# Spraying drone, 10 litre class

**Who and why**
- Crop-spraying contractors who fly and mend their own fleet. They treat small, steep or wet fields where a tractor can't go.
- The product is a quadcopter that carries liquid and sprays it from low height.

**Targets**
- Load: 10 litres
- Hover at full load: 0.16 h on one battery
- Take-off mass, tank full: at most 30 kg
- Full lift: at least 1.8 times take-off weight
- Empties its tank in 5 minutes or less
- Swath: at least 4 m from 1.5 m above the crop
- Ready to fly, everything turning stays inside a 2.4 m circle
- Stowed for the van: 900 x 900 x 900 mm, by one person without tools
- Clears 100 mm stubble when it lands

**Must work with**
- The fleet's battery: 44.4 V, 16 Ah, 240 A at most, hard case 163 x 224 x 90 mm, 4.8 kg. It is changed at the field's edge without tools.
- A terrain radar, added later at the front. It needs four M4 threads on a 92 x 56 mm rectangle, facing forward and 33 degrees down, and two more, 66 mm apart, above them.

**Use and surroundings**
- Wet with its own spray, fertiliser brine and rain; rinsed daily at low pressure
- Rough ground, hard landings, knocks from crop and van
- Anything that breaks in a crash is replaced by itself, with hand tools, by the operator

**Making**
- 200 a year
- Our trade is metalwork and plastics. We have no carbon laminating, and we mould no wall over 4.5 mm.

**Design reasoning**

## What a full tank asks of four rotors

I estimate 16.4 kg with battery and empty tank, so take-off is 26.4 kg. Each rotor hovers at 26.4 x 9.81 / 4 = 65 N. The load's centre lies about 70 mm ahead of the middle, which moves the balance 10 x 70 / 26.4 = 27 mm forward. The front pair then lifts about 5% more.

| Per rotor | Needed | Available |
|---|---|---|
| Hover, 67 N at 2,700 rpm | 2.4 N m | 3 N m continuous |
| Full thrust, 135 N at 3,840 rpm | 4.8 N m | 5.2 N m peak |

An outrunner turns each 762 mm propeller directly. Hover takes 4 x 2.4 N m x 283 rad/s = 2.7 kW at the shafts and about 3.4 kW from the battery. The pack holds 710 Wh, so 0.16 h uses 77% of it.

For structure I take 137 N at each motor, a 3 g landing, and a 50 N knock on antenna or nozzle.

## Getting 2.15 m into a 0.9 m space

| Question | Chosen | Rejected, and why |
|---|---|---|
| Propeller | 762 mm | 660 mm: hover power rises as 762/660, to 3.9 kW, and the same energy lasts 0.14 h |
| Stowing | Arms fold sideways by 120 degrees | Folding down swings the nozzles, 310 mm below the arms, inward past the middle, where all four would meet at the tank's floor. Removable arms mean parting power, signal and hose each time |
| Blades | Hinged at the hub | A rigid propeller overhangs the 900 mm square at every angle |
| Battery | In a well in the tank's top | Below the tank it sits in the drips, and each change means reaching under the machine |
| Nozzles | One under each rotor | A cross boom needs folds of its own |

The arms all fold the same way round, first halfway and then home, since each needs the one ahead out of its path. Stowed size is about 780 x 760 x 802 mm.

## A fold that must not rattle

At the fold, thrust gives 137 N x 426 mm = 58 N m. A pin alone would work loose, so fork and tongue butt face to face and a threaded sleeve pulls them together. It takes 4.5 turns of M45 x 2, by hand. Its 42.2 mm bore also bridges both 42.1 mm halves. The tongue has 0.1 mm play on the pin, so the butt takes the sleeve's pull. An O-ring at the mouth keeps spray out of the thread and resists shaking loose. Keeping the butt shut against 58 N m takes 58 N m / 6.2 mm core radius = 9 kN, or some 50 N m on the sleeve. No bare hand gives that: the fold needs a lever or tapered seats.

Unscrewed, the sleeve slides back and stays on the arm. Two squeezed rubber washers hold a folded arm with about 2 N m; its weight on the leaning pin asks about 0.5 N m.

The arm tube is 35 x 1 mm, bored at its root to fit the tongue. At the spigot's end it sees 137 N x 354 mm = 48 N m on 801 mm³, or 61 MPa. The 35 x 1.5 mm stub carries 66 N m at its clamp: 52 MPa. Peg screws hold angle and position; their holes lie at the tubes' sides, where lift hardly stresses them.

## Two plates instead of a shell

A moulded shell would need a large tool for 200 a year, and one crash could scrap it whole. I use two flat plates 52 mm apart, with two clamps per arm between them. The bottom plate alone takes the legs' bending, so it is 2.5 mm thick against the top's 1.5 mm.

The legs are 20 x 1 mm tube, splayed 18 degrees. At 3 g each takes 194 N. At the lower cross bolt that is 194 N x 158 mm on 209 mm³, or 147 MPa, without counting the socket's help.

## Liquid, battery and spray

One tank hangs between the legs on four M6 screws. A trough under the battery lets straps pass, drains aft and parts most of the liquid left and right against slosh. The battery lifts clear of an 8 mm lip and slides out to the rear.

Liquid goes from the sump through a self-closing elbow, filter, pump and flow meter, then along each arm in 8 mm hose. Four 015 nozzles pass about 0.6 L/min each at 3 bar, so 10 L takes 4.2 minutes. The pump is rated at 5 L/min. The fans lie across the flight path. From 1.5 m a 110 degree fan spans 4.3 m, and the nozzles stand 1.0 m apart.

## Materials without carbon

| Pieces | Material | Process and what it asks |
|---|---|---|
| Main plates | 7075 | Laser; flat, with pressed fasteners |
| Legs, skids, mast, nozzle rods | 7075 | Cut to length, then drilled, slotted or tapped |
| Arm and stub tubes | 6061 | Sawn, arm root bored; drilled in jigs |
| Clamps, pods, hubs, leg sockets, tank hangers | 6061 | Milled; corners follow the cutter |
| Fork; tongue and sleeve | 6061; 7075 | Turned, then milled. 6061 resists cracking in brine round the pressed pin |
| Motor base and bell; shaft | 6061; stainless 303 | Turned; bearing journal ground |
| Blades; leg tees | PBT-GF30; PA6-GF30 | Moulded; grooves leave 4.1 mm between them in the blade root, of 4.5 mm allowed; walls where they fade out must be measured, and cored further if over |
| Tank; caps | HDPE; PP | Rotationally moulded; turned |
| Hood | ASA | Vacuum formed; sloping sides |
| Side covers, battery tray | 5052 | Laser, then bent |

PBT keeps its stiffness when wet. Motors' electrical parts, bearings, controllers, pump, fittings and screws are bought.

## Current and leads

Each speed controller is held to 58 A. Four of them and the small loads draw 234 A of the battery's 240 A. The limits' error must be measured; above 2.6% they must come down. A board between the plates shares it out. There is no fuse in an arm's feed, because a blown one would drop the aircraft. Leads run inside the arms through an 18 mm bore at the fold, in a braided sleeve, with slack kept in the body. The compass sits on a mast 184 mm above the power board.

## Building and mending

The bottom plate comes first with its board, then finished arms, legs, tank, top plate, avionics, hood and propellers. The battery goes in last.

An arm comes away with four screws above and four below, once hood and deck are off and its leads and hose are parted. The tank drops out below on four screws and one plug, after the battery is out, its hoses are pulled and one cable tie is cut, with the aircraft on trestles. Blades, legs, pods, nozzle rods and mast unscrew with hex keys and a spanner.

Glue would cost a nozzle rod its socket, and the mast its foot and head, each time one of them broke. Instead a cross screw goes through socket and rod and draws the slit socket shut. The mast is solid, so a screw at each end threads into it and pulls it hard against its bore. Neither joint has play.

## Against the brief

The model that follows still lacks two changes named below, and both hold up its release: an arm fold that comes apart and stays shut under full thrust, and sealed electronics.

| Target | Verdict |
|---|---|
| 10 L | Met: 10 L at the mark, 11.2 L to the brim |
| 0.16 h hover | To be tested; calculated at 0.16 h |
| 30 kg | Met by estimate: 26.4 kg, or 27.6 kg brim-full |
| Lift 1.8 times weight | Not shown: 2.1 by calculation, but about 1.9 with the battery sagged to 38 V, less 5% because the forward load holds the rear pair back. Thrust must be measured there; if short, the load must sit further aft |
| Empty in 5 min | To be tested; 4.2 min at 3 bar |
| 4 m swath | To be tested; 5.3 m by geometry, before rotor wash |
| 2.4 m circle | Met: 2.15 m |
| 900 mm stowed, no tools | Missed in part: about 780 x 760 x 802 mm, but no bare hand tightens or frees a sleeve that is tight enough for flight. A lever that stays on the aircraft, or tapered seats, must make that possible |
| 100 mm clearance | To be tested; 111 mm under the line filter with nothing bent, but plate, legs and foam feet give way under a full tank and on landing. Their sag has to be worked out; over 11 mm, the filter and its elbow must move up |
| Battery change | Met: two straps and a plug, no tools |
| Radar fixings | Met: six M4 inserts, four on 92 x 56 mm facing 33 degrees down and two above, 66 mm apart |
| Spray and rinsing | Missed: brine can reach power board and flight controller; to be tested once both are sealed |
| Hard landings, knocks | To be tested; at 3 g the legs see 147 MPa and the bottom plate about 250 MPa by calculation; a 50 N knock puts 72 MPa in the mast, but the nozzle rod at its slot is still to be worked out |
| Broken parts replaced singly, by hand tools | Missed in part: blades, legs, pods, nozzle rods and mast unscrew, but an arm tube comes with its bonded and pinned fold. Screws or clamps must replace the glue and pressed pin there, and the new joint has to be tested for play at full thrust. A motor is also glued and pressed as one, which the buyer must be asked about |

Weak spots, all still open:

- Aluminium weighs more than carbon would. Where the limit is 25 kg, the aircraft may carry only 8.6 L; whether it applies is a question for the buyer.
- The body's corners are open, so the power board relies on its lacquer, and mist rises through the top plate's openings to flight controller and receiver. Brine could start a fire or bring the aircraft down, so those openings must be sealed round their leads, and board and plugs need a sealed housing, whose warmth at 234 A has to be tested.
- Blade flutter is estimated to start above 4,500 rpm, against 3,840 in use. A whirl test must prove it.
- Losing one rotor loses the aircraft. The flight controller therefore holds it to 6 m/s, to 10 m above its start and inside a set boundary, which leaves out ground more than 10 m below the start. A fall from 20 m lasts 2 s and carries it 12 m; braking at the boundary at 3 m/s² takes 6 m, and half the aircraft is 1 m. Everyone stays 30 m outside the boundary while the rotors are armed. That leaves 11 m for wind and the other rotors' last push, which the flight controller ends once the aircraft tips past 60 degrees. From one start it can spray ground from 10 m below to 8.5 m above, so a steep field may need several starts. If the buyer, who must still agree to this, can't work so, it needs six rotors.
- The pilot disarms by radio; the battery plug is the only isolator. So a lit safety switch in the hood's rear keeps all rotors still while anyone handles battery or tank. The flight controller locks them when it wakes and at each disarming, until the switch is held for a second, and heeds no press while they are armed. Held again before arming, the switch locks them once more. If the radio fails for 2 s on the ground, it stops them; in the air it lands first. It counts as landed only at idle thrust and standing still.

design.py (build123d, millimetres) builds the pieces and their assembly, and ends with product, the parts list, where each made piece names the folder of its shop programs. Its other words: bodies: what moves as one, the first standing still; joins: how the copies of a body hold; joints: a tree, each at 0 in the pose drawn; holds_by: the pair that keeps a setting, or hand, or load; stops: copies that meet at the end of a range; cables: drawn only; order: each copy with the way it comes from, and how far; show: about six seconds of the product at work; comes_out: pulls right out; carries: the load of its use; yearly: how many are made in a year; spec: the ratings, loads, sizes and flows of such a product; drives: what moves each axis; tools: tool points with their payload; balances: it walks, flies, swims or balances. Part 1 of 4:

FILE: design.py
"""Agricultural spraying quadcopter: four folding arms, a 10 litre load and a nozzle under each rotor. The nose is -y."""

import math
from collections import defaultdict
from functools import cache

from build123d import *


# ---------------------------------------------------------------- sizes
PITCH = {3: 0.5, 4: 0.7, 5: 0.8, 6: 1.0}  # ISO metric coarse
CLEAR = {3: 3.4, 4: 4.5, 5: 5.5, 6: 6.6}
CLINCH_HOLE = {3: 4.2, 4: 5.4}
PEG_HOLE, LEAD_IN = 3.1, 0.5  # the tip of an M3 screw in such a hole clocks and keeps a tube
UP, DOWN = (0, 0, 1), (0, 0, -1)
ON_BASE = (Align.CENTER, Align.CENTER, Align.MIN)

BELLY_T, ROOF_T, BELLY_Z, BODY_GAP = 2.5, 1.5, 586, 52  # the bottom plate alone takes the legs, in bending
FLOOR_Z = BELLY_Z + BELLY_T
ROOF_Z = FLOOR_Z + BODY_GAP + ROOF_T
BODY_HALF, LOBE_R, LOBE_W, PLATE_ROUND = 150, 219, 68, 8
HATCH, HATCH_Y = (130, 100), -15
GROMMET_LIP, DRIVER_WAY = 0.8, 8
BATTERY_WAYS, TANK_WAY, MODULE_WAY = [(x, -10) for x in (-12, 12)], (-100, 25), (0, 64)  # cable ways in the bottom plate
GLAND_THREAD, GLAND_NUT, GLAND_H, BATTERY_LEAD = (12, 1.5), (17, 5), 22, 6.5
PANEL_THREAD, PANEL_NUT, PANEL_SHANK, PANEL_BARREL, TANK_PLUG = (13, 1), (16, 3.5), 10, 10, (18, 32)
MODULE_WAY_D, MODULE_COLLAR, MAST_WAY, MAST_WAY_D = 14, (13.6, 5), (16, 36), 8
COVER_W, COVER_H, COVER_T, COVER_FLANGE, COVER_OUT, COVER_CORNER = 120, 51, 1.2, 16, 148, 4
COVER_NUTS = [(x, 10) for x in (-23, 23)]
WHIP_AT, WHIP_D, WHIP_L = (122, -35), 12, 120
MODULE, MODULE_Y = (64, 50, 36), 60
MODULE_SCREWS = [(x, MODULE_Y + 10) for x in (-24, 24)]
VOLTS, ARM_AMPS = 44.4, 58  # the most that a speed controller is set to draw
STANDOFF_H, BOARD_STANDOFF_H, BOARD_T = 8, 12, 2.0
POWER_BOARD, POWER_CORNER, POWER_SOCKET_R = 104, 10, 45
POWER_POSTS = [(44, 0), (-44, 0), (0, 44), (0, -44)]
INLET_HOLE = 5.5
XT60, XT30 = (15.6, 8.2, 8, 7.2), (10.2, 5.2, 7, 5)  # width, depth, height, pitch
POWER_TAPS = [(-24, 6), (0, 26)]  # pump, power module
DECK, DECK_T = (120, 140), 2
DECK_POSTS = [(x, HATCH_Y + y) for x in (-52, 52) for y in (-62, 62)]
DECK_SLOT, DECK_SLOT_X = (60, 14), 44
CONTROLLER, RECEIVER, RECEIVER_Y, PAD_T = (48, 72, 20), (46, 28, 12), -62, 2
RECEIVER_PORT, ANTENNA_PORT = (-10, 6), (MAST_WAY[0], 15)  # in the flight controller's front

# Hood: each facet by three corners on the right side, seen from inside the sheet
HOOD_SHEET, HOOD_T, HOOD_ROUND, GASKET_T, GASKET_SEAT = 2.5, 1.6, 10, 3, 2
HOOD_FLANGE, HOOD_Y, HOOD_CORNER = (202, 222), -13, 14
HOOD_SCREWS = [(x, HOOD_Y + y) for x in (-94, 94) for y in (-75, 0, 75)]
HOOD_SPACER_D = 6
HOOD_FACETS = [
    ((85, 0, 0), (85, 1, 0), (78, 0, 56)),
    ((78, 0, 56), (78, 1, 56), (56, 0, 84)),
    ((0, -114, 0), (1, -114, 0), (0, -106, 48)),
    ((0, -106, 48), (1, -106, 48), (0, -80, 76)),
    ((0, 86, 0), (1, 86, 0), (0, 76, 44)),
    ((0, 76, 44), (1, 76, 44), (0, -5, 84)),
    ((0, -5, 84), (1, -5, 84), (0, -84, 76)),
    ((0, 0, -20), (1, 0, -20), (0, 1, -20)),
]
FRONT_FOOT, _, FRONT_HEAD = map(Vector, HOOD_FACETS[2])
FRONT_WAY = (FRONT_HEAD - FRONT_FOOT).normalized().rotate(Axis.X, 90)
MAST_WAY_AT = FRONT_FOOT + (FRONT_HEAD - FRONT_FOOT) * MAST_WAY[1] / FRONT_HEAD.Z + Vector(MAST_WAY[0], 0, 0)
REAR_FOOT, _, REAR_HEAD = map(Vector, HOOD_FACETS[4])
SWITCH_WAY = (REAR_HEAD - REAR_FOOT).normalized().rotate(Axis.X, -90)
SWITCH_AT = REAR_FOOT + (REAR_HEAD - REAR_FOOT) * 0.5 + Vector(-44, 0, 0)
SWITCH_THREAD, SWITCH_NUT, SWITCH_L = (12, 1), (14, 2.5), 20

# Antenna mast
MAST_Y, MAST_D, MAST_L = -147, 10, 96
MAST_BORE = (10.1, 14)
MAST_FOOT, MAST_BOSS = (12, 6), (20, 18)
MAST_SCREWS = [(x, y - COVER_OUT - MAST_Y) for x, y in COVER_NUTS]
PILLAR_D, PILLAR_L, PILLAR_TAP = 10, BODY_GAP - COVER_T, 10
MAST_HEAD_H, MAST_COLLAR, MAST_SEAT, ANTENNA = 28, (16, 12), (56, 3), (80, 18)
ANTENNA_SCREWS, ANTENNA_TAP = [(-20, 0), (20, 0)], 7

# Arms; distances run along the arm from midway between its clamps
ARM_ANGLES = (45, 135, 225, 315)
ARM_ROOT_R, DIHEDRAL, HINGE_X, MOTOR_X = 186, 5, 90, 516
TUBE_D, TUBE_WALL, TUBE_SEAT, GLUE_SEAT = 35, 1, 35.1, 35.2
CLAMP_T, CLAMP_W, CLAMP_X, CLAMP_SCREW_Y, SLIT = 10, 60, 26, 24, 1.5
CLAMP_WAIST, CLAMP_WAIST_H, TAPPED = 8, 26, 9
STUB_L, STUB_WALL = 100, 1.5
KNUCKLE_D, KNUCKLE_R, PIN_OFFSET, PIN_D, PIN_L = 42.1, 5, 15, 5, 24
PIN_PRESS, PIN_PLAY = 0.02, 0.1  # in the fork; in the tongue, so that the butt and not the pin takes the sleeve's pull
KNUCKLE_DEPTH, TONGUE_W, CHEEK_X, EAR_LEAD_IN = 10.5, 10, 7, 0.8
FOLD_WASHER, FOLD_SQUEEZE = (10, 5.1, 1.5), 0.3
FORK_GAP = TONGUE_W + 2 * (FOLD_WASHER[2] - FOLD_SQUEEZE)
LOOM_BORE, LOOM_MOUTH, LOOM_BRAID = 18, 0.8, 15  # an XT60 plug passes
LOCK_THREAD, LOCK_PITCH, LOCK_START, LOCK_L, LOCK_RELIEF = 45, 2, 14, 9, 3
LOCK_RING, LOCK_ROOT, LOCK_RIM = (42, 2), 42.3, (45.4, 2)  # the O-ring, its groove and the rim behind it
FORK_L, FORK_D, FORK_SEAT, FORK_PEG = 56, 41.5, 38, 6
TONGUE_HEAD, SPIGOT_L, SPIGOT_D, SPIGOT_BORE, ARM_SCREW_Z = 16, 56, 33.1, 27, 51
ARM_SEAT = (SPIGOT_D + 0.1, SPIGOT_L + 1)
SLEEVE_D, SLEEVE_L = 49, 49
SLEEVE_BORE, SLEEVE_MOUTH, SLEEVE_COLLAR = 42.2, (45.7, 5), (35.3, 6)
FLUTES, FLUTE_D, FLUTE_DEPTH, FLUTE_L = 16, 8, 1.2, 22
FOLD = 180 - 2 * math.degrees(math.atan((KNUCKLE_D / 2 - PIN_OFFSET) / KNUCKLE_DEPTH))  # the tongue meets the floor of the fork's slot
TIE_X, BIGHT = 272, 40

# Motor pod, about the point where the motor's axis meets the arm's
POD_D, POD_H, POD_WALL, POD_ROOF, POD_ROUND = 80, 40, 2.5, 3, 8.5
POD_NECK_X, POD_SEAT_X, POD_END_X, POD_NOSE_X, POD_NOSE_W = -44, -45, -105, 44, 46
POD_LUG_W, POD_LUG_Z, POD_PINCH_Z, POD_PINCH_X, POD_SLIT_X, POD_SLIT = 16, 27, 21.5, (-95, -68), -52, 2
POD_WAY, LAMP_WAY, POD_BOSS_R, POD_COVER_T, POD_PEG_X = 20, 12, 4.5, 2, -82
POD_SCREWS = [(x, y) for x in (-18, 18) for y in (-30, 30)]
ARM_L = MOTOR_X + POD_SEAT_X - HINGE_X - TONGUE_HEAD
LENS, LENS_WALL, LENS_SCREW_X, LENS_BOSS = (46, 32, 9), 1.8, 16, 6.4
LAMP_BOARD, LAMP_T, LAMP_LEAD = (40, 24), 1.6, 2
ESC, ESC_BASE = (54, 42, 22), 7
ESC_SCREWS = [(x, y) for x in (-21, 21) for y in (-15, 15)]

# Motor; heights from the top of the pod
MOTOR_D, MOTOR_PILOT, MOTOR_PCD, PHASE_WAY, PHASE_R = 84, 30, 44, 9, 24
BASE_PILOT_H, BASE_FOOT, BASE_FLANGE, BASE_SHOULDER, BASE_H = 2, (60, 3), (82, 7), (36.5, 11), 34
BASE_WINDOWS, BASE_WINDOW = 12, (34.5, 7, 14)  # radius, width, angle
STATOR_BORE, STATOR_D, STATOR_H, SLOTS, POLES = 34, 74, 18, 36, 42
RING_Z, RING_H, RING_BORE, MAGNET_T = 9, 26, 80, 2.5
BEARING = (12, 24, 6)  # 6901, sealed, clearance C3
JOURNAL, FIXED_SEAT, FREE_SEAT = BEARING[0] + 0.005, BEARING[1] - 0.01, BEARING[1] + 0.01  # k5, M7, H7
WAVE_WASHER, WAVE_GAP, SHAFT_BORE = (23.7, 19, 0.25), 1, (7, 40)
SHIM, CIRCLIP, SHAFT_HEAD, SHAFT_TAIL = (15.5, 1), (11.5, 1.1), (15.95, 3), 3  # groove to DIN 471
BELL_Z, BELL_T, BELL_BOSS, BELL_LIP = BASE_H + SHIM[1], 4, (36, 7), (76, 3)
BELL_WINDOWS, BELL_WINDOW = 6, (28, 13, 22)
SHAFT_L = BELL_Z + BELL_BOSS[1] + BASE_PILOT_H + SHAFT_TAIL

# Propeller, 762 x 241: 67 N for 2.4 N m at 2,700 rpm, 135 N for 4.8 N m at 3,840
PROP_D, PROP_PITCH, CAMBER, PIVOT_X, ROOT_R, ROOT_T, ROOT_L = 762, 241, 0.05, 32, 13, 7.8, 16
HUB_R, HUB_END_R, HUB_T, HUB_PCD, HUB_PILOT, STRAP_T = 18, 11, 7, 26, 16, 3
PIVOT_SLEEVE, PIVOT_HOLE, PIVOT_WASHER, PIVOT_RUBBER = (8, 6.2, 10), 8.2, (20, 0.5), 1.5
HUB_H, BLADE_Z = HUB_T + PIVOT_SLEEVE[2], HUB_T + PIVOT_WASHER[1] + ROOT_T / 2
HUB_SCREWS = [(p.position.X, p.position.Y) for p in PolarLocations(HUB_PCD / 2, 4, 45)]
BLADE_FOLD = 180 - math.degrees(math.asin((HUB_R + ROOT_R) / PIVOT_X))
# From the pivot: distance, width ahead, width behind, thickness, share of the full pitch and camber
BLADE_ROWS = [(8, 12, 12, 7.4, 0), (26, 14, 15, 7.2, 0.1), (48, 18, 26, 5.5, 0.55), (72, 22, 37, 4.5, 0.9), (102, 24, 42, 4.5, 1), (150, 24, 41, 4.5, 1),
              (205, 22, 37, 4.2, 1), (260, 19, 31, 3.4, 1), (305, 14, 25, 2.5, 1), (333, 8, 21, 2, 1), (PROP_D / 2 - PIVOT_X, 1, 16, 1.7, 1)]
NOSE_BIAS, TRAILING_EDGE = 0.7, 0.6  # the section is thickest at a quarter of its chord, against flutter
CORING_R, CORING_DRAFT, CORING_FLOOR, CORING_PITCH, CORING_START = 0.7, 2, 3, 5.5, 5.5  # in the shank's underside
ROTOR_POSE = (110, 20, 22, 62)
ROTOR_HAND = (1, -1, 1, -1)

# Nozzle rod
ROD_FLANGE, ROD_SOCKET, ROD_SEAT, ROD_PCD = (40, 5), (22, 62), (16.1, 50), 32
ROD_SLIT, ROD_SCREW = 36, 7  # up from the socket's mouth
ROD_STUDS = [(p.position.X, p.position.Y) for p in PolarLocations(ROD_PCD / 2, 4, 45)]
ROD_D, ROD_WALL, ROD_L, ROD_SLOT, ROD_SLOT_Z = 16, 1, 200, (20, 7), 63
ROD_TOP_Z = -POD_H / 2 - POD_COVER_T - ROD_SOCKET[1] + ROD_SEAT[1]
NOZZLE_L, NOZZLE_CAP = 48, (30, 28)
FEED_SLOPE, FEED_BEND, FEED_RUN, REDUCER_L = 30, 18, 58, 38

# Landing gear
SKID_X, SKID_D, SKID_L, SKID_WALL = 320, 18, 600, 1.5
FOOT_D, FOOT_L, FOOT_END, FOOT_ROUND = 36, 72, 10, (4, 9)
SKID_Z = FOOT_D / 2
LEG_Y, LEG_D, LEG_WALL, LEG_SEAT, HANGER_SEAT, LEG_L, LEG_START, SPLAY = 75, 20, 1, 20.2, 20.1, 569, 13, 18
LEG_RUN = (BELLY_Z - SKID_Z) / math.cos(math.radians(SPLAY))
LEG_TOP_X = SKID_X - LEG_RUN * math.sin(math.radians(SPLAY))
SOCKET_W, SOCKET_L, SOCKET_NECK, SOCKET_REACH, SOCKET_FLANGE, SOCKET_WEB, SOCKET_ROUND = 25, 96, 38, 52, 8, 3, 9
SOCKET_FLOOR = LEG_RUN - LEG_START - LEG_L
SOCKET_BOLTS = (70, 87)
SOCKET_SCREWS = [(x, y) for x in (-42, 2) for y in (-7, 7)]
TEE_GAP, TEE_SKID, TEE_LEG, TEE_EAR, TEE_EAR_T, TEE_SEAT = 0.3, (26, 36), (25, 58), (17.5, 49), 3.8, 12
HANGER_Z, HANGER_W, HANGER_L, HANGER_OUT, HANGER_LUG, HANGER_PINCH = 348, 26, 30, 20, 10, 15.5
CLIP_Z, CLIP_OUT = 450, 20
LOOM_TIE_Z, LOOM_D = 470, 10

# Tank, in the product's frame
TANK_WALL, TANK_ROUND, TANK_RIM, TANK_TOP, TANK_WAIST, TANK_FLOOR = 3, 12, 6, 408, 306, 205
SHOULDER, BROW, CHIN = (211, -116, TANK_WAIST), (66, -250, 392), (72, -212, 270)
HIP, TAIL, TAIL_TOP, HEEL = (211, 116, TANK_WAIST), (150, 140, TANK_WAIST), 132, (0, 108, TANK_FLOOR)
STERN = (HEEL, (1, *HEEL[1:]), TAIL)
TOP_FRONT, TOP_REAR, BELLY = (160, -60, TANK_TOP), (160, 112, TANK_TOP), (60, -110, 222)
WING_FACETS = [
    (TOP_FRONT, TOP_REAR, (0, 0, TANK_TOP)),
    (TOP_FRONT, TOP_REAR, SHOULDER),
    (TOP_FRONT, SHOULDER, BROW),
    (SHOULDER, BROW, CHIN),
    (SHOULDER, CHIN, BELLY),
    (SHOULDER, HIP, BELLY),
    (HIP, TAIL, TOP_REAR),
    (HIP, TAIL, (HIP[0], 100, BELLY[2])),
    (TAIL, (0, *TAIL[1:]), (0, TAIL_TOP, TANK_TOP)),
    STERN,
    (BELLY, (0, 0, BELLY[2]), (0, 1, BELLY[2])),
    ((0, -154, BELLY[2]), (1, -154, BELLY[2]), (0, -254, 312)),
]
JAW_LOW, JAW_HIGH = (0, -178, TANK_FLOOR), (0, -232, 288)
KEEL_FACETS = [
    ((0, 0, TANK_FLOOR), (1, 0, TANK_FLOOR), (0, 1, TANK_FLOOR)),
    ((0, JAW_HIGH[1], 330), (1, JAW_HIGH[1], 330), (0, TAIL[1], 296)),
    ((96, 0, TANK_FLOOR), (96, 1, TANK_FLOOR), (140, 0, 280)),
    (JAW_LOW, (1, *JAW_LOW[1:]), JAW_HIGH),
    ((74, *JAW_LOW[1:]), (50, *JAW_HIGH[1:]), (96, -120, TANK_FLOOR)),
    STERN,
]
NOSE_Y, NOSE_D, NOSE_TOP, NOSE_SLOPE, NOSE_ROUND = -255, 136, 412, 42, 8
SUMP_Y, SUMP_Z, SUMP_D = -122, 188, 70
WELL_HALF, WELL_FRONT, WELL_Y, WELL_Z, WELL_DRAFT = 133, -85, 10, 364, 3  # open to the rear
TROUGH_HALF, TROUGH_FRONT, TROUGH_Z, TROUGH_FALL, TROUGH_ROUND = 103, -130, 252, 3, (30, 8)
LUG_X, LUG_TOP, LUG_SEAT, LUG_NOTCH, LUG_WASHER = 182, 330, 302, (162, 40), (28, 17)
LUG_SLEEVE, LUG_HOLE, FLOAT_HOLE, FLOAT_WASHER = 10, 13, 7, (12, 4.3, 1.6)  # wide holes take up the moulding's scatter, 1.5 each way
BATTERY, STRAP_Y, WEBBING = (163, 224, 90), 34, (25, 1.5)
TRAY_T, TRAY_BAR, TRAY_BAR_Y, TRAY_RAIL, TRAY_LIP, TRAY_PAD = 2, (252, 36), 66, 12, (40, 12), (150, 20, PAD_T)
TRAY_SCREWS = [(x, y) for x in (-118, 118) for y in (-TRAY_BAR_Y, TRAY_BAR_Y)]
BATTERY_Z = WELL_Z + TRAY_T + PAD_T
FILLER_THREAD, FILLER_BORE, FILLER_H, FILLER_CAP = (110, 3), 98, 33, (120, 30, 3)
OUTLET_THREAD, OUTLET_BORE, OUTLET_H, OUTLET_CAP = (42, 2), 30, 28, (52, 34, 10)
NECK_FLANGE, NECK_SPIGOT, SEAL_T, SEAL_SQUEEZE, SPONGE_T, SPONGE_SQUEEZE = 3, 3, 2, 0.3, 3, 1
ELBOW_THREAD = (13.157, 1.337)  # G1/4
LEVEL_AT, LEVEL_D, LEVEL_STEM, LEVEL_FLANGE = (0, -45), 16, 12, 1.5
FILL_Z, FILL_MARK = 378, (50, 2, 0.5, 25)  # the level of 10 litres, under the filler: angle, height, depth, run-out
PUMP_Y, PUMP_DROP, PUMP_PORT_X, PUMP_BRACKET_T, PUMP_GAP = 50, 34, 56, 2, 5
PUMP_Z = TANK_FLOOR - PUMP_GAP - PUMP_BRACKET_T - PUMP_DROP
PUMP_INSERTS = [(x, y) for x in (-52, 52) for y in (10, 85)]
PUMP_FEET = [(x, PUMP_Y + y) for x in (-31, 31) for y in (22, 82)]
ELBOW_Z, STRAINER_X, METER_X = 122, 100, -118
METER_FEET = [(METER_X, PUMP_Y + y) for y in (-22, 20)]


# ---------------------------------------------------------------- features
def outline(points, plane=Plane.XY, radius=0):
    with BuildSketch(plane) as sketch:
        Polygon(*points, align=None)
        if radius:
            fillet(sketch.vertices(), radius)
    return sketch.sketch


def section(points):
    """The half section, as (radius, height), of a piece that is round about Z."""
    return outline(points, Plane.XZ)


def facing(point, way):
    return Location(Plane(Vector(point), z_dir=way))


def peg(points, way, d, length, mode=Mode.ADD):
    with Locations(*[facing(p, way) for p in points]):
        Cylinder(d / 2, length, align=ON_BASE, mode=mode)


def drill(points, way, d, depth):
    peg(points, way, d, depth, Mode.SUBTRACT)


def lead_in(point, way, d, size=LEAD_IN):
    """Breaks the mouth of a bore that runs from the point along the way."""
    with Locations(facing(point, way)):
        Cone(d / 2 + size, d / 2 - size, 2 * size, align=ON_BASE, mode=Mode.SUBTRACT)


def tap(points, way, d, depth):
    """A blind thread, with its core hole three pitches deeper."""
    drill(points, way, d, depth)
    drill(points, way, d - PITCH[d], depth + 3 * PITCH[d])


def at_height(points, z):
    return [(x, y, z) for x, y in points]


def circle_of(radius, count, start=0):
    return [(p.position.X, p.position.Y) for p in PolarLocations(radius, count, start).local_locations]


def turned(points, angle):
    return [tuple(Vector(p).rotate(Axis.Z, angle))[:2] for p in points]


def ring(outer, bore, height):
    with BuildPart() as part:
        peg([(0, 0, 0)], UP, outer, height)
        drill([(0, 0, 0)], UP, bore, height)
    return part.part


def faceted(facets, inside, radius, inset=0):
    """A convex body, alike left and right, with all edges rounded; inset gives the same body so much smaller all round."""
    with BuildPart() as block:
        with Locations(inside):
            Box(1200, 1200, 1200)
        for corners in facets:
            for hand in (1, -1):
                a, b, c = (Vector(hand * x, y, z) for x, y, z in corners)
                inward = (b - a).cross(c - a).normalized()
                inward *= math.copysign(1, inward.dot(Vector(inside) - a))
                if hand > 0 or abs(inward.X) > 1e-6:
                    split(bisect_by=Plane(a + inward * radius, z_dir=inward))
        offset(amount=radius - inset, kind=Kind.ARC)
    return block.part


def windows(count, radius, width, angle, start=0):
    with BuildSketch() as sketch:
        for k in range(count):
            SlotArc(Edge.make_circle(radius, start_angle=-angle / 2, end_angle=angle / 2).rotate(Axis.Z, start + k * 360 / count), width)
    return sketch.sketch


# ---------------------------------------------------------------- centre body
def plate_outline():
    side = BODY_HALF - LOBE_W / math.sqrt(2)
    corner = [(BODY_HALF, side), *turned([(LOBE_R, -LOBE_W / 2), (LOBE_R, LOBE_W / 2)], 45), (side, BODY_HALF)]
    return outline([p for k in range(4) for p in turned(corner, 90 * k)], radius=PLATE_ROUND)


CLAMP_SCREWS = [p for a in ARM_ANGLES for p in turned([(ARM_ROOT_R + x, y) for x in (-CLAMP_X, CLAMP_X) for y in (-CLAMP_SCREW_Y, CLAMP_SCREW_Y)], a)]
GEAR_SCREWS = [p for a in (0, 180) for p in turned([(LEG_TOP_X + x, leg + y) for leg in (-LEG_Y, LEG_Y) for x, y in SOCKET_SCREWS], a)]
PILLARS = [(x, y - COVER_OUT) for x, y in COVER_NUTS]
COVER_SCREWS = [p for k in (1, 2, 3) for p in turned(PILLARS, 90 * k)]


def make_bottom_plate():
    with BuildPart() as plate:
        extrude(plate_outline(), BELLY_T)
        drill(CLAMP_SCREWS + GEAR_SCREWS + PILLARS, UP, CLEAR[4], BELLY_T)
        drill(COVER_SCREWS + MODULE_SCREWS, UP, CLEAR[3], BELLY_T)
        drill(POWER_POSTS, UP, CLINCH_HOLE[3], BELLY_T)
        drill(BATTERY_WAYS, UP, GLAND_THREAD[0] + 0.3, BELLY_T)
        drill([TANK_WAY], UP, PANEL_THREAD[0] + 0.3, BELLY_T)
        drill([MODULE_WAY], UP, MODULE_WAY_D, BELLY_T)
        drill([WHIP_AT], UP, CLEAR[6], BELLY_T)
    return plate.part


def make_top_plate():
    with BuildPart() as plate:
        extrude(plate_outline(), ROOF_T)
        with BuildSketch():
            with Locations((0, HATCH_Y)):
                RectangleRounded(*HATCH, 20)
        extrude(amount=ROOF_T, mode=Mode.SUBTRACT)
        drill(CLAMP_SCREWS + PILLARS, UP, CLEAR[4], ROOF_T)
        drill(DECK_POSTS + HOOD_SCREWS, UP, CLINCH_HOLE[3], ROOF_T)
        drill([POWER_POSTS[2], *MODULE_SCREWS], UP, DRIVER_WAY, ROOF_T)  # a driver's way to the screws that the hatch doesn't lay open
    return plate.part


def clamp_bore_z(side):
    """The arm rises outward: side is -1 for the inner clamp and 1 for the outer."""
    return BODY_GAP / 2 + side * CLAMP_X * math.tan(math.radians(DIHEDRAL))


def clamp_outline():
    with BuildSketch(Plane.YZ) as sketch:
        with Locations((0, BODY_GAP / 2)):
            RectangleRounded(CLAMP_W, BODY_GAP, 1.5)
        with Locations((-CLAMP_W / 2 - 10, BODY_GAP / 2)):
            RectangleRounded(2 * (CLAMP_WAIST + 10), CLAMP_WAIST_H, 6.5, mode=Mode.SUBTRACT)
    return sketch.sketch


CLAMP_RUN, STUB_END = CLAMP_X / math.cos(math.radians(DIHEDRAL)), HINGE_X - FORK_L + FORK_SEAT - STUB_L
ARM_WAY, STUB_BORE = Vector(1, 0, 0).rotate(Axis.Y, -DIHEDRAL), TUBE_D - 2 * STUB_WALL


def clamp_mouth(side):
    return Vector(CLAMP_T / 2, 0, clamp_bore_z(side) + CLAMP_T / 2 * math.tan(math.radians(DIHEDRAL)))


def arm_clamp(side):
    """One of the two blocks that hold an arm between the plates. The stub stops on a shoulder in the inner one and is pegged in the outer; the top plate's long screw draws the slit shut."""
    centre = Vector(0, 0, clamp_bore_z(side))
    with BuildPart() as clamp:
        extrude(clamp_outline(), CLAMP_T / 2, both=True)
        drill([centre - ARM_WAY * CLAMP_T], ARM_WAY, STUB_BORE, 2 * CLAMP_T)
        drill([centre + ARM_WAY * max(STUB_END - side * CLAMP_RUN, -CLAMP_T)], ARM_WAY, TUBE_SEAT, 2 * CLAMP_T)
        lead_in(clamp_mouth(side), (-1, 0, 0), TUBE_SEAT)
        if side > 0:
            drill([centre], (0, -1, 0), 3, CLAMP_W / 2)
        with Locations((0, CLAMP_W / 2, BODY_GAP / 2)):
            Box(CLAMP_T, CLAMP_W / 2, SLIT, mode=Mode.SUBTRACT)
        tap([(0, -CLAMP_SCREW_Y, 0)], UP, 4, TAPPED)
        tap([(0, -CLAMP_SCREW_Y, BODY_GAP)], DOWN, 4, TAPPED)
        drill([(0, CLAMP_SCREW_Y, 0)], UP, 4, BODY_GAP / 2)
        drill([(0, CLAMP_SCREW_Y, BODY_GAP)], DOWN, CLEAR[4], BODY_GAP / 2)
    return clamp.part


def make_inner_clamp():
    return arm_clamp(-1)


def make_outer_clamp():
    return arm_clamp(1)


def make_side_cover():
    with BuildPart() as cover:
        with BuildSketch(Plane.YZ) as angle:
            Polygon((0, 0), (COVER_FLANGE, 0), (COVER_FLANGE, COVER_T), (COVER_T, COVER_T), (COVER_T, COVER_H), (0, COVER_H), align=None)
            fillet(angle.vertices().sort_by_distance((COVER_T, COVER_T, 0))[0], COVER_T)
            fillet(angle.vertices().sort_by_distance((0, 0, 0))[0], 2 * COVER_T)
        extrude(amount=COVER_W / 2, both=True)
        fillet(cover.edges().filter_by(Axis.Y).group_by(Axis.Z)[-1], COVER_CORNER)
        drill(COVER_NUTS, UP, CLINCH_HOLE[3], COVER_T)
    return cover.part


def hood_outline():
    with BuildSketch() as sketch:
        with Locations((0, HOOD_Y)):
            RectangleRounded(*HOOD_FLANGE, HOOD_CORNER)
    return sketch.sketch


@cache
def hood_form(skin, base=10):
    """The forming tool on its table, grown by the sheet that lies on it."""
    with BuildPart() as form:
        add(faceted(HOOD_FACETS, (0, 0, 30), HOOD_ROUND, -skin))
        split(bisect_by=Plane.XY.offset(-base / 2))
        with Locations((0, HOOD_Y, -base)):
            Box(HOOD_FLANGE[0] + 40, HOOD_FLANGE[1] + 40, base + skin, align=ON_BASE)
        table = form.faces().filter_by(Plane.XY).filter_by_position(Axis.Z, skin - 0.1, skin + 0.1)[0]
        fillet(table.inner_wires()[0].edges(), 4 - skin)
    return form.part


def make_hood():
    with BuildPart() as hood:
        add(hood_form(HOOD_T))
        add(hood_form(0, 12), mode=Mode.SUBTRACT)
        extrude(hood_outline(), 100, both=True, mode=Mode.INTERSECT)
        drill(HOOD_SCREWS, UP, CLEAR[3], HOOD_T + 1)
        drill([MAST_WAY_AT - FRONT_WAY * HOOD_T], FRONT_WAY, MAST_WAY_D, 3 * HOOD_T)  # antenna lead
        drill([SWITCH_AT - SWITCH_WAY * HOOD_T], SWITCH_WAY, SWITCH_THREAD[0] + 0.3, 3 * HOOD_T)  # safety switch
    return hood.part


def make_hood_gasket():
    """Keeps rain and drift from running in under the hood; spacers at the screws limit its squeeze to a third."""
    with BuildPart() as gasket:
        extrude(hood_outline(), GASKET_T)
        with BuildSketch():
            with Locations((0, HOOD_Y)):
                RectangleRounded(HOOD_FLANGE[0] - 26, HOOD_FLANGE[1] - 18, 6)
        extrude(amount=GASKET_T, mode=Mode.SUBTRACT)
        drill(HOOD_SCREWS, UP, HOOD_SPACER_D + 0.2, GASKET_T)
    return gasket.part


def make_deck():
    with BuildPart() as deck:
        with BuildSketch():
            with Locations((0, HATCH_Y)):
                RectangleRounded(*DECK, 8)
            with Locations((-DECK_SLOT_X, HATCH_Y), (DECK_SLOT_X, HATCH_Y)):
                SlotOverall(*DECK_SLOT, rotation=90, mode=Mode.SUBTRACT)
        extrude(amount=DECK_T)
        drill(DECK_POSTS, UP, CLEAR[3], DECK_T)
    return deck.part


def make_power_board():
    with BuildPart() as board:
        with BuildSketch() as sketch:
            Rectangle(POWER_BOARD, POWER_BOARD)
            chamfer(sketch.vertices(), POWER_CORNER)
        extrude(amount=BOARD_T)
        drill(POWER_POSTS, UP, 3.2, BOARD_T)
        drill(BATTERY_WAYS, UP, INLET_HOLE, BOARD_T)
        drill([p for a in ARM_ANGLES for p in turned([(POWER_SOCKET_R, hand * XT60[3] / 2) for hand in (1, -1)], a)], UP, 4.5, BOARD_T)
        drill([(x + hand * XT30[3] / 2, y) for x, y in POWER_TAPS for hand in (1, -1)], UP, 1.8, BOARD_T)
    return board.part


def mast_foot_outline():
    with BuildSketch() as sketch:
        with Locations((0, MAST_SCREWS[0][1])):
            SlotCenterToCenter(2 * MAST_SCREWS[1][0], MAST_FOOT[0])
        Circle(MAST_BOSS[0] / 2)
        fillet(sketch.vertices().filter_by(lambda v: abs(v.X) < MAST_BOSS[0] and 0 < v.Y < MAST_SCREWS[0][1]), 6.5)
    return sketch.sketch


def mast_seat(z, hand):
    """A blind bore from the height z, upward or with hand -1 downward, and the hole of the cross screw that sets the compass's heading."""
    drill([(0, 0, z)], (0, 0, hand), *MAST_BORE)
    lead_in((0, 0, z), (0, 0, hand), MAST_BORE[0])
    drill([(0, 0, z + hand * MAST_BORE[1] / 2)], (1, 0, 0), CLEAR[3], MAST_BOSS[0])


def make_mast_foot():
    with BuildPart() as foot:
        extrude(mast_foot_outline(), MAST_FOOT[1])
        peg([(0, 0)], UP, *MAST_BOSS)
        drill(MAST_SCREWS, UP, CLEAR[4], MAST_FOOT[1])
        mast_seat(MAST_BOSS[1], -1)
    return foot.part


def make_mast_pillar():
    """Two of these lead a knock on the mast down to both plates, and hold the front cover."""
    with BuildPart() as pillar:
        peg([(0, 0)], UP, PILLAR_D, PILLAR_L)
        tap([(0, 0, 0)], UP, 4, PILLAR_TAP)
        tap([(0, 0, PILLAR_L)], DOWN, 4, PILLAR_TAP)
    return pillar.part


MAST_TAPS = (-MAST_BORE[1] / 2, MAST_L + MAST_BORE[1] / 2)


def make_mast():
    """A cross screw at each end threads into it and draws it against its bore, without play."""
    with BuildPart() as mast:
        peg([(0, 0, -MAST_BORE[1])], UP, MAST_D, MAST_L + 2 * MAST_BORE[1])
        chamfer(mast.edges().filter_by(GeomType.CIRCLE), LEAD_IN)
        drill([(-MAST_D, 0, z) for z in MAST_TAPS], (1, 0, 0), 3, 2 * MAST_D)
    return mast.part


MAST_HEAD_PROFILE = [(0, -MAST_HEAD_H), (MAST_COLLAR[0] / 2, -MAST_HEAD_H), (MAST_COLLAR[0] / 2, MAST_COLLAR[1] - MAST_HEAD_H), (11, -MAST_SEAT[1]), (MAST_SEAT[0] / 2, -MAST_SEAT[1]),
                     (MAST_SEAT[0] / 2, 0), (0, 0)]


def make_mast_head():
    with BuildPart() as head:
        revolve(section(MAST_HEAD_PROFILE), Axis.Z)
        mast_seat(-MAST_HEAD_H, 1)
        drill(ANTENNA_SCREWS, DOWN, PEG_HOLE, MAST_SEAT[1])
    return head.part


# ---------------------------------------------------------------- arms
STUB_PEGS = (FORK_SEAT - FORK_PEG, STUB_END + STUB_L - CLAMP_RUN)  # for the fork and the outer clamp
ARM_PEGS = (ARM_SCREW_Z, ARM_L + POD_PEG_X - POD_SEAT_X)  # for the tongue and the pod


def make_stub_tube():
    with BuildPart() as tube:
        add(ring(TUBE_D, STUB_BORE, STUB_L))
        drill([(-TUBE_D, 0, z) for z in STUB_PEGS], (1, 0, 0), PEG_HOLE, 2 * TUBE_D)
    return tube.part


def make_arm_tube():
    """Its root is bored to size, so that it bears closely on the tongue's spigot."""
    with BuildPart() as tube:
        add(ring(TUBE_D, TUBE_D - 2 * TUBE_WALL, ARM_L))
        drill([(0, 0, 0)], UP, *ARM_SEAT)
        drill([(-TUBE_D, 0, z) for z in ARM_PEGS], (1, 0, 0), PEG_HOLE, 2 * TUBE_D)
    return tube.part


# The two halves of the fold butt at z = 0. Each is given from its far end to its knuckle
LOCK_END = -LOCK_START - LOCK_L
RIM_Z = LOCK_END - LOCK_RELIEF
FORK_BARREL = [(FORK_D / 2 - 0.5, -FORK_L), (FORK_D / 2, 0.5 - FORK_L), (FORK_D / 2, RIM_Z - LOCK_RIM[1]), (LOCK_RIM[0] / 2, RIM_Z - LOCK_RIM[1]), (LOCK_RIM[0] / 2, RIM_Z)]
FORK_GROOVE = [(LOCK_ROOT / 2, RIM_Z), (LOCK_ROOT / 2, LOCK_END), (LOCK_THREAD / 2, LOCK_END)]
FORK_LAND = [(LOCK_THREAD / 2, -LOCK_START), (KNUCKLE_D / 2, (LOCK_THREAD - KNUCKLE_D) / 2 - LOCK_START), (KNUCKLE_D / 2, KNUCKLE_R)]
FORK_INSIDE = [(GLUE_SEAT / 2 + 0.5, -FORK_L), (GLUE_SEAT / 2, 0.5 - FORK_L), (GLUE_SEAT / 2, FORK_SEAT - FORK_L), (LOOM_BORE / 2 + 4, FORK_SEAT - FORK_L), (LOOM_BORE / 2, FORK_SEAT - FORK_L + 4),
               (LOOM_BORE / 2, KNUCKLE_R)]
TONGUE_END = -TONGUE_HEAD - SPIGOT_L
TONGUE_OUTSIDE = [(SPIGOT_D / 2 - 0.8, TONGUE_END), (SPIGOT_D / 2, TONGUE_END + 0.8), (SPIGOT_D / 2, -TONGUE_HEAD), (KNUCKLE_D / 2 - 0.5, -TONGUE_HEAD), (KNUCKLE_D / 2, 0.5 - TONGUE_HEAD),
                  (KNUCKLE_D / 2, KNUCKLE_R)]
TONGUE_INSIDE = [(SPIGOT_BORE / 2 + 0.5, TONGUE_END), (SPIGOT_BORE / 2, TONGUE_END + 0.5), (SPIGOT_BORE / 2, -KNUCKLE_DEPTH - 8), (LOOM_BORE / 2, -KNUCKLE_DEPTH - 3), (LOOM_BORE / 2, KNUCKLE_R)]


def knuckle(outside, inside):
    with BuildPart() as half:
        revolve(section(outside + inside[::-1]), Axis.Z)
        with BuildSketch(Plane.XZ):
            Rectangle(2 * LOCK_THREAD, 2 * KNUCKLE_R, align=(Align.CENTER, Align.MIN))
            with Locations((PIN_OFFSET, 0)):
                Circle(KNUCKLE_R, mode=Mode.SUBTRACT)
        extrude(amount=LOCK_THREAD, both=True, mode=Mode.SUBTRACT)
        lead_in((0, 0, 0), DOWN, LOOM_BORE, LOOM_MOUTH)
    return half.part


def fork_slot():
    """Seen along x. Its flared mouth leads the tongue and its two washers in."""
    half = FORK_GAP / 2
    side = [(half, -KNUCKLE_DEPTH), (half, KNUCKLE_R - EAR_LEAD_IN), (half + EAR_LEAD_IN, KNUCKLE_R)]
    return outline(side + [(-y, z) for y, z in side[::-1]], Plane.YZ)


def make_hinge_fork():
    """Of 6061, which doesn't crack in brine under the pressed pin's stress."""
    with BuildPart() as fork:
        add(knuckle(FORK_BARREL + FORK_GROOVE + FORK_LAND, FORK_INSIDE))
        extrude(fork_slot(), LOCK_THREAD, dir=(1, 0, 0), mode=Mode.SUBTRACT)
        drill([(PIN_OFFSET, -TUBE_D, 0)], (0, 1, 0), PIN_D - PIN_PRESS, 2 * TUBE_D)
        drill([(-TUBE_D, 0, FORK_PEG - FORK_L)], (1, 0, 0), 3, 2 * TUBE_D)
    return fork.part


def tongue_cheeks():
    with BuildSketch() as sketch:
        with Locations(*[(CHEEK_X + 15, hand * (TONGUE_W / 2 + 15)) for hand in (1, -1)]):
            RectangleRounded(30, 30, 3.5)
    return sketch.sketch


def make_hinge_tongue():
    with BuildPart() as tongue:
        add(knuckle(TONGUE_OUTSIDE, TONGUE_INSIDE))
        extrude(tongue_cheeks(), KNUCKLE_DEPTH, both=True, mode=Mode.SUBTRACT)
        drill([(PIN_OFFSET, -TUBE_D, 0)], (0, 1, 0), PIN_D + PIN_PLAY, 2 * TUBE_D)
        drill([(-TUBE_D, 0, -TONGUE_HEAD - ARM_SCREW_Z)], (1, 0, 0), 3, 2 * TUBE_D)
    return tongue.part


# The sleeve, screwed home, with z = 0 in the butt; from its mouth to its collar
SLEEVE_TOP = TONGUE_HEAD + SLEEVE_COLLAR[1]
SLEEVE_END = SLEEVE_TOP - SLEEVE_L
SLEEVE_THREAD_Z, SLEEVE_LAND_Z, SLEEVE_RELIEF = SLEEVE_END + SLEEVE_MOUTH[1], LOCK_RELIEF - LOCK_START, LOCK_THREAD + 0.3
SLEEVE_OUTSIDE = [(SLEEVE_D / 2 - 0.4, SLEEVE_END), (SLEEVE_D / 2, SLEEVE_END + 0.4), (SLEEVE_D / 2, SLEEVE_TOP - 2), (SLEEVE_D / 2 - 2, SLEEVE_TOP)]
SLEEVE_ENTRY = [(SLEEVE_MOUTH[0] / 2 + LEAD_IN, SLEEVE_END), (SLEEVE_MOUTH[0] / 2, SLEEVE_END + LEAD_IN), (SLEEVE_MOUTH[0] / 2, SLEEVE_THREAD_Z), (LOCK_THREAD / 2, SLEEVE_THREAD_Z)]
SLEEVE_GROOVE = [(LOCK_THREAD / 2, -LOCK_START), (SLEEVE_RELIEF / 2, -LOCK_START), (SLEEVE_RELIEF / 2, SLEEVE_LAND_Z)]
SLEEVE_LAND = [(SLEEVE_BORE / 2 + 0.3, SLEEVE_LAND_Z), (SLEEVE_BORE / 2, SLEEVE_LAND_Z + 0.3), (SLEEVE_BORE / 2, TONGUE_HEAD), (SLEEVE_COLLAR[0] / 2 + 0.3, TONGUE_HEAD),
               (SLEEVE_COLLAR[0] / 2, TONGUE_HEAD + 0.3), (SLEEVE_COLLAR[0] / 2, SLEEVE_TOP)]
FLUTE_R = SLEEVE_D / 2 - FLUTE_DEPTH + FLUTE_D / 2


def make_lock_sleeve():
    """A union nut, captive on the arm. A few turns onto the fork draw the tongue's shoulder, and so the butt, tight; its bore bridges both halves.
    Its mouth then squeezes an O-ring by 15%, which keeps spray out of the greased thread and the nut from shaking loose."""
    with BuildPart() as sleeve:
        revolve(section(SLEEVE_OUTSIDE + (SLEEVE_ENTRY + SLEEVE_GROOVE + SLEEVE_LAND)[::-1]), Axis.Z)
        drill(at_height(circle_of(FLUTE_R, FLUTES), SLEEVE_TOP), DOWN, FLUTE_D, FLUTE_L)
    return sleeve.part


def pod_outline():
    with BuildSketch() as sketch:
        Circle(POD_D / 2)
        Rectangle(-POD_END_X, POD_H, align=(Align.MAX, Align.CENTER))
        Rectangle(POD_NOSE_X, POD_NOSE_W, align=(Align.MIN, Align.CENTER))
        fillet(sketch.vertices().filter_by(lambda v: abs(Vector(v).length - POD_D / 2) < 0.01 and abs(v.Y) > 1), POD_ROUND)
    return sketch.sketch


def pod_socket_outline():
    with BuildSketch(Plane.YZ) as sketch:
        Circle(POD_H / 2)
        with Locations((0, POD_LUG_Z / 2)):
            Rectangle(POD_LUG_W, POD_LUG_Z)
        fillet(sketch.vertices().filter_by(lambda v: 0 < v.Y < POD_LUG_Z - 1 and abs(v.X) < POD_LUG_W), POD_ROUND)
    return sketch.sketch


def pod_room():
    with BuildSketch() as sketch:
        Circle(POD_D / 2 - POD_WALL)
        with Locations(*POD_SCREWS):
            Circle(POD_BOSS_R, mode=Mode.SUBTRACT)
        fillet(sketch.vertices().filter_by(lambda v: abs(Vector(v).length - POD_D / 2 + POD_WALL) < 0.01 and abs(v.Y) > 1), 6.5)
    return sketch.sketch


MOTOR_SCREWS = circle_of(MOTOR_PCD / 2, 4, 45)
PHASE_AT = (-PHASE_R, 0)
POD_PINCH_SEAT = POD_LUG_W / 2 - 1


def make_pod():
    """Pegged and clamped on the arm, it carries the motor and houses the speed controller; the lamp sits on its nose."""
    low, high = -POD_H / 2, POD_H / 2
    with BuildPart() as pod:
        extrude(pod_outline(), POD_H / 2, both=True)
        split(bisect_by=Plane.YZ.offset(POD_NECK_X))
        extrude(Pos(POD_END_X, 0, 0) * pod_socket_outline(), POD_NECK_X - POD_END_X, dir=(1, 0, 0))
        extrude(Pos(0, 0, low) * pod_room(), POD_H - POD_ROOF, dir=UP, mode=Mode.SUBTRACT)
        drill([(POD_END_X, 0, 0)], (1, 0, 0), TUBE_SEAT, POD_SEAT_X - POD_END_X)
        lead_in((POD_END_X, 0, 0), (1, 0, 0), TUBE_SEAT)
        drill([(POD_PEG_X, -POD_H, 0)], (0, 1, 0), 3, 2 * POD_H)
        drill([(POD_SEAT_X, 0, 0)], (1, 0, 0), POD_WAY, POD_D / 4)
        with BuildSketch():
            with Locations((POD_END_X, 0)):
                SlotOverall(2 * (POD_SLIT_X - POD_END_X), POD_SLIT)
        extrude(amount=POD_LUG_Z, mode=Mode.SUBTRACT)
        drill([(x, 0, POD_PINCH_Z) for x in POD_PINCH_X], (0, 1, 0), CLEAR[4], POD_H)
        drill([(x, POD_PINCH_SEAT, POD_PINCH_Z) for x in POD_PINCH_X], (0, 1, 0), 8, POD_H)
        drill([(x, 0, POD_PINCH_Z) for x in POD_PINCH_X], (0, -1, 0), 4, POD_H)
        drill([(0, 0, high)], DOWN, MOTOR_PILOT, POD_ROOF)
        drill(at_height(MOTOR_SCREWS, high), DOWN, CLEAR[4], POD_ROOF)
        drill(at_height([PHASE_AT], high), DOWN, PHASE_WAY, POD_ROOF)
        tap(at_height(POD_SCREWS, low), UP, 3, TAPPED)
        drill([(POD_NOSE_X, 0, 0)], (-1, 0, 0), LAMP_WAY, POD_D / 4)
        drill([(POD_NOSE_X, y, 0) for y in (-LENS_SCREW_X, LENS_SCREW_X)], (-1, 0, 0), 3, POD_D / 5)
    return pod.part


def make_pod_cover():
    with BuildPart() as cover:
        peg([(0, 0, 0)], UP, POD_D, POD_COVER_T)
        drill(POD_SCREWS + ESC_SCREWS, UP, CLEAR[3], POD_COVER_T)
        drill(ROD_STUDS, UP, 3, POD_COVER_T)
    return cover.part


LENS_SCREWS = [(x, 0) for x in (-LENS_SCREW_X, LENS_SCREW_X)]


def lens_form(inset):
    with BuildPart() as form:
        with BuildSketch():
            RectangleRounded(LENS[0] - 2 * inset, LENS[1] - 2 * inset, 5 - inset)
        extrude(amount=LENS[2] - inset, taper=2)
        fillet(form.faces().sort_by(Axis.Z)[-1].edges(), 2.6 - inset)
    return form.part


def lens_pins():
    with BuildPart() as pins:
        with Locations(*LENS_SCREWS):
            Cone(CLEAR[3] / 2 + 0.1, CLEAR[3] / 2 - 0.05, LENS[2], align=ON_BASE)
    return pins.part


def make_lens():
    """Its two posts hold the lamp board down."""
    with BuildPart() as lens:
        add(lens_form(0))
        add(lens_form(LENS_WALL), mode=Mode.SUBTRACT)
        with Locations(*at_height(LENS_SCREWS, LAMP_T)):
            Cone(LENS_BOSS / 2 - 0.15, LENS_BOSS / 2, LENS[2] - LAMP_T - 1, align=ON_BASE)
        fillet(lens.edges(Select.NEW), 0.5)
        add(lens_pins(), mode=Mode.SUBTRACT)
    return lens.part


def make_lamp_board():
    with BuildPart() as board:
        with BuildSketch():
            RectangleRounded(*LAMP_BOARD, 3)
        extrude(amount=LAMP_T)
        drill(LENS_SCREWS, UP, 3.2, LAMP_T)
    return board.part


# ---------------------------------------------------------------- motor and propeller
BASE_OUTSIDE = [(MOTOR_PILOT / 2 - 0.55, -BASE_PILOT_H), (MOTOR_PILOT / 2 - 0.05, 0.5 - BASE_PILOT_H), (MOTOR_PILOT / 2 - 0.05, 0), (BASE_FOOT[0] / 2, 0), (BASE_FOOT[0] / 2, BASE_FOOT[1]),
                (BASE_FLANGE[0] / 2, BASE_FOOT[1]), (BASE_FLANGE[0] / 2, BASE_FLANGE[1]), (BASE_SHOULDER[0] / 2, BASE_FLANGE[1]), (BASE_SHOULDER[0] / 2, BASE_SHOULDER[1]),
                (STATOR_BORE / 2 - 0.04, BASE_SHOULDER[1]), (STATOR_BORE / 2 - 0.04, BASE_H - 0.5), (STATOR_BORE / 2 - 0.54, BASE_H)]
BASE_BORE, WAVE_Z = 21, BASE_H - BEARING[2] - WAVE_GAP
BASE_INSIDE = [(FIXED_SEAT / 2 + 0.4, -BASE_PILOT_H), (FIXED_SEAT / 2, 0.4 - BASE_PILOT_H), (FIXED_SEAT / 2, BEARING[2] - BASE_PILOT_H), (BASE_BORE / 2, BEARING[2] - BASE_PILOT_H),
               (BASE_BORE / 2, WAVE_Z), (FREE_SEAT / 2, WAVE_Z), (FREE_SEAT / 2, BASE_H - 0.4), (FREE_SEAT / 2 + 0.4, BASE_H)]


def make_motor_base():
    """Carries the stator and both bearings: the lower takes the lift, the upper slides on a wave washer. Cooling air rises through its flange."""
    with BuildPart() as base:
        revolve(section(BASE_OUTSIDE + BASE_INSIDE[::-1]), Axis.Z)
        extrude(windows(BASE_WINDOWS, *BASE_WINDOW, 180 / BASE_WINDOWS), BASE_FLANGE[1], mode=Mode.SUBTRACT)
        drill(MOTOR_SCREWS, UP, 4, BASE_FLANGE[1])
        drill([PHASE_AT], UP, PHASE_WAY, BASE_FLANGE[1])
    return base.part


BELL_OUTSIDE = [(RING_BORE / 2 - 0.44, -BELL_LIP[1]), (RING_BORE / 2 - 0.04, 0.4 - BELL_LIP[1]), (RING_BORE / 2 - 0.04, 0), (MOTOR_D / 2, 0), (MOTOR_D / 2, BELL_T - 1.5), (MOTOR_D / 2 - 1.5, BELL_T),
                (BELL_BOSS[0] / 2, BELL_T), (BELL_BOSS[0] / 2, BELL_BOSS[1])]
BELL_BORE = JOURNAL - 0.04  # the shaft is pressed in


def make_rotor_bell():
    with BuildPart() as bell:
        revolve(section(BELL_OUTSIDE + [(BELL_BORE / 2, BELL_BOSS[1]), (BELL_BORE / 2, 0), (BELL_LIP[0] / 2, 0), (BELL_LIP[0] / 2, -BELL_LIP[1])]), Axis.Z)
        extrude(windows(BELL_WINDOWS, *BELL_WINDOW), BELL_T, mode=Mode.SUBTRACT)
        drill(HUB_SCREWS, UP, 4, BELL_BOSS[1])
    return bell.part


GROOVE_Z = SHAFT_TAIL - SHAFT_L
SHAFT_PROFILE = [(0, -SHAFT_L), (JOURNAL / 2 - 0.5, -SHAFT_L), (JOURNAL / 2, 0.5 - SHAFT_L), (JOURNAL / 2, 0), (SHAFT_HEAD[0] / 2, 0), (SHAFT_HEAD[0] / 2, SHAFT_HEAD[1] - 0.5),
                 (SHAFT_HEAD[0] / 2 - 0.5, SHAFT_HEAD[1]), (0, SHAFT_HEAD[1])]


def make_motor_shaft():
    """Its head takes the lift and centres the hub."""
    with BuildPart() as shaft:
        revolve(section(SHAFT_PROFILE), Axis.Z)
        with Locations((0, 0, GROOVE_Z - CIRCLIP[1])):
            add(ring(SHAFT_HEAD[0], CIRCLIP[0], CIRCLIP[1]), mode=Mode.SUBTRACT)
        drill([(0, 0, -SHAFT_L)], UP, *SHAFT_BORE)
    return shaft.part

def hub_outline():
    lean = math.degrees(math.acos((HUB_R - HUB_END_R) / PIVOT_X))
    (ax, ay), (bx, by) = turned([(HUB_R, 0), (HUB_END_R, 0)], lean)
    with BuildSketch() as sketch:
        with BuildLine():
            ThreePointArc((-ax, ay), (0, HUB_R), (ax, ay))
            Line((ax, ay), (PIVOT_X + bx, by))
            ThreePointArc((PIVOT_X + bx, by), (PIVOT_X + HUB_END_R, 0), (PIVOT_X + bx, -by))
            Line((PIVOT_X + bx, -by), (ax, -ay))
            ThreePointArc((ax, -ay), (0, -HUB_R), (-ax, -ay))
            Line((-ax, -ay), (-PIVOT_X - bx, -by))
            ThreePointArc((-PIVOT_X - bx, -by), (-PIVOT_X - HUB_END_R, 0), (-PIVOT_X - bx, by))
            Line((-PIVOT_X - bx, by), (-ax, ay))
        make_face()
    return sketch.sketch


PIVOTS = [(PIVOT_X, 0), (-PIVOT_X, 0)]


def make_hub():
    with BuildPart() as hub:
        extrude(hub_outline(), HUB_T, dir=UP)
        peg([(0, 0, HUB_T)], UP, 2 * HUB_R, HUB_H - HUB_T)
        drill([(0, 0)], UP, HUB_PILOT, HUB_H)
        drill(HUB_SCREWS, UP, CLEAR[4], HUB_H)
        drill(PIVOTS, UP, 6, HUB_T)
    return hub.part


def make_hub_strap():
    with BuildPart() as strap:
        extrude(hub_outline(), STRAP_T, dir=UP)
        drill(HUB_SCREWS, UP, CLEAR[4], STRAP_T)
        drill(PIVOTS, UP, PIVOT_SLEEVE[1], STRAP_T)
    return strap.part


def blade_slope(x, share):
    return share * PROP_PITCH / (2 * math.pi * (x + PIVOT_X))


def blade_arch(ahead, behind, share):
    return CAMBER * share * (ahead + behind)


def mean_line(row, y):
    x, ahead, behind, _, share = row
    return y * blade_slope(x, share) + 4 * blade_arch(ahead, behind, share) * (ahead - y) * (behind + y) / (ahead + behind) ** 2


def aerofoil(row, hand):
    """Blunt ahead and arched at full pitch, an even oval at the root."""
    (x, ahead, behind, thick, share), sides = row, []
    for side in (0.5, -0.5):
        points = []
        for k in range(11):
            t = math.pi * k / 10
            y = ahead - (ahead + behind) * (1 - math.cos(t)) / 2
            high = max(TRAILING_EDGE, thick * math.sin(t) ** 0.8 * (1 + NOSE_BIAS * share * math.cos(t)) / (1 + 0.2 * share)) if 0 < k < 10 else 0
            points.append(Vector(x, hand * y, mean_line(row, y) + side * high))
        sides.append(Edge.make_spline(points, parameters=list(range(11))))
    return Wire(sides)


def groove_section(x, y, z):
    """A narrow U that opens downward from its crown at the point."""
    lip, rise = turned([(CORING_R, 0)], CORING_DRAFT)[0]
    foot = lip + ROOT_T * math.tan(math.radians(CORING_DRAFT))
    with BuildSketch(Plane.YZ.offset(x)) as sketch:
        with BuildLine(Pos(y, z - CORING_R)):
            ThreePointArc((-lip, rise), (0, CORING_R), (lip, rise))
            Polyline((lip, rise), (foot, rise - ROOT_T), (-foot, rise - ROOT_T), (-lip, rise))
        make_face()
    return sketch.sketch


def blade_coring(hand):
    """Round-bottomed grooves keep the walls of eye and shank even. They run with the pull and fade out, so that they make no notch"""
    crown, (*shank, last) = ROOT_T / 2 - CORING_FLOOR, BLADE_ROWS[1:4]
    with BuildPart() as coring:
        revolve(groove_section(0, 1.5 * CORING_PITCH, crown), Axis.Z, 180)
        for k in (-1.5, -0.5, 0.5, 1.5):
            y = k * CORING_PITCH
            start = [(0, crown)] if abs(k) > 1 else [(CORING_START, -ROOT_T / 2 - 0.2), (CORING_START + CORING_R, crown)]
            run = [(row[0], mean_line(row, y) + row[3] / 2 - CORING_FLOOR) for row in shank] + [(last[0], mean_line(last, y) - last[3] / 2 - 0.2)]
            loft([groove_section(x, hand * y, z) for x, z in start + run], ruled=True)
    return coring.part


@cache
def blade(hand):
    """Hand 1 turns anticlockwise from above."""
    with BuildPart() as part:
        with BuildSketch():
            Circle(ROOT_R)
            Rectangle(ROOT_L, 2 * ROOT_R, align=(Align.MIN, Align.CENTER))
        extrude(amount=ROOT_T / 2, both=True, taper=1.5)
        add(Solid.make_loft([aerofoil(row, hand) for row in BLADE_ROWS]))
        add(blade_coring(hand), mode=Mode.SUBTRACT)
        drill([(0, 0, -ROOT_T)], UP, PIVOT_HOLE, 2 * ROOT_T)
    return part.part


def make_left_blade():
    return blade(1)


def make_right_blade():
    return blade(-1)


# ---------------------------------------------------------------- nozzle rod
ROD_SOCKET_PROFILE = [(ROD_SOCKET[0] / 2 - 1.5, -ROD_SOCKET[1]), (ROD_SOCKET[0] / 2, 3 - ROD_SOCKET[1]), (ROD_SOCKET[0] / 2, -ROD_FLANGE[1]), (ROD_FLANGE[0] / 2 - 1, -ROD_FLANGE[1]),
                      (ROD_FLANGE[0] / 2, 1 - ROD_FLANGE[1]), (ROD_FLANGE[0] / 2, 0)]


def make_rod_socket():
    """Its cross screw goes through the rod too, and draws the slit shut on it."""
    with BuildPart() as socket:
        revolve(section([(0, -ROD_SOCKET[1]), *ROD_SOCKET_PROFILE, (0, 0)]), Axis.Z)
        drill([(0, 0, -ROD_SOCKET[1])], UP, *ROD_SEAT)
        drill([(0, 0, 0)], DOWN, ROD_D - 2 * ROD_WALL, ROD_SOCKET[1])
        drill(ROD_STUDS, DOWN, CLEAR[3], ROD_FLANGE[1])
        with Locations((0, 0, -ROD_SOCKET[1])):
            Box(2 * ROD_SOCKET[0], SLIT, ROD_SLIT, align=ON_BASE, mode=Mode.SUBTRACT)
        drill([(0, -ROD_SOCKET[0], ROD_SCREW - ROD_SOCKET[1])], (0, 1, 0), CLEAR[3], 2 * ROD_SOCKET[0])
    return socket.part


def make_nozzle_rod():
    """Hangs from z = 0. The feed hose enters by the slot."""
    with BuildPart() as rod:
        with Locations((0, 0, -ROD_L)):
            add(ring(ROD_D, ROD_D - 2 * ROD_WALL, ROD_L))
        with BuildSketch(Plane.YZ):
            with Locations((0, -ROD_SLOT_Z)):
                SlotOverall(*ROD_SLOT, rotation=90)
        extrude(amount=-ROD_D, mode=Mode.SUBTRACT)
        drill([(0, -ROD_D, ROD_SCREW - ROD_SEAT[1])], (0, 1, 0), CLEAR[3], 2 * ROD_D)
    return rod.part


# ---------------------------------------------------------------- landing gear; z runs up the leg and x outward
def on_leg(*points):
    """Level and upright distances, as seen from the leaning leg."""
    return turned(points, -SPLAY)
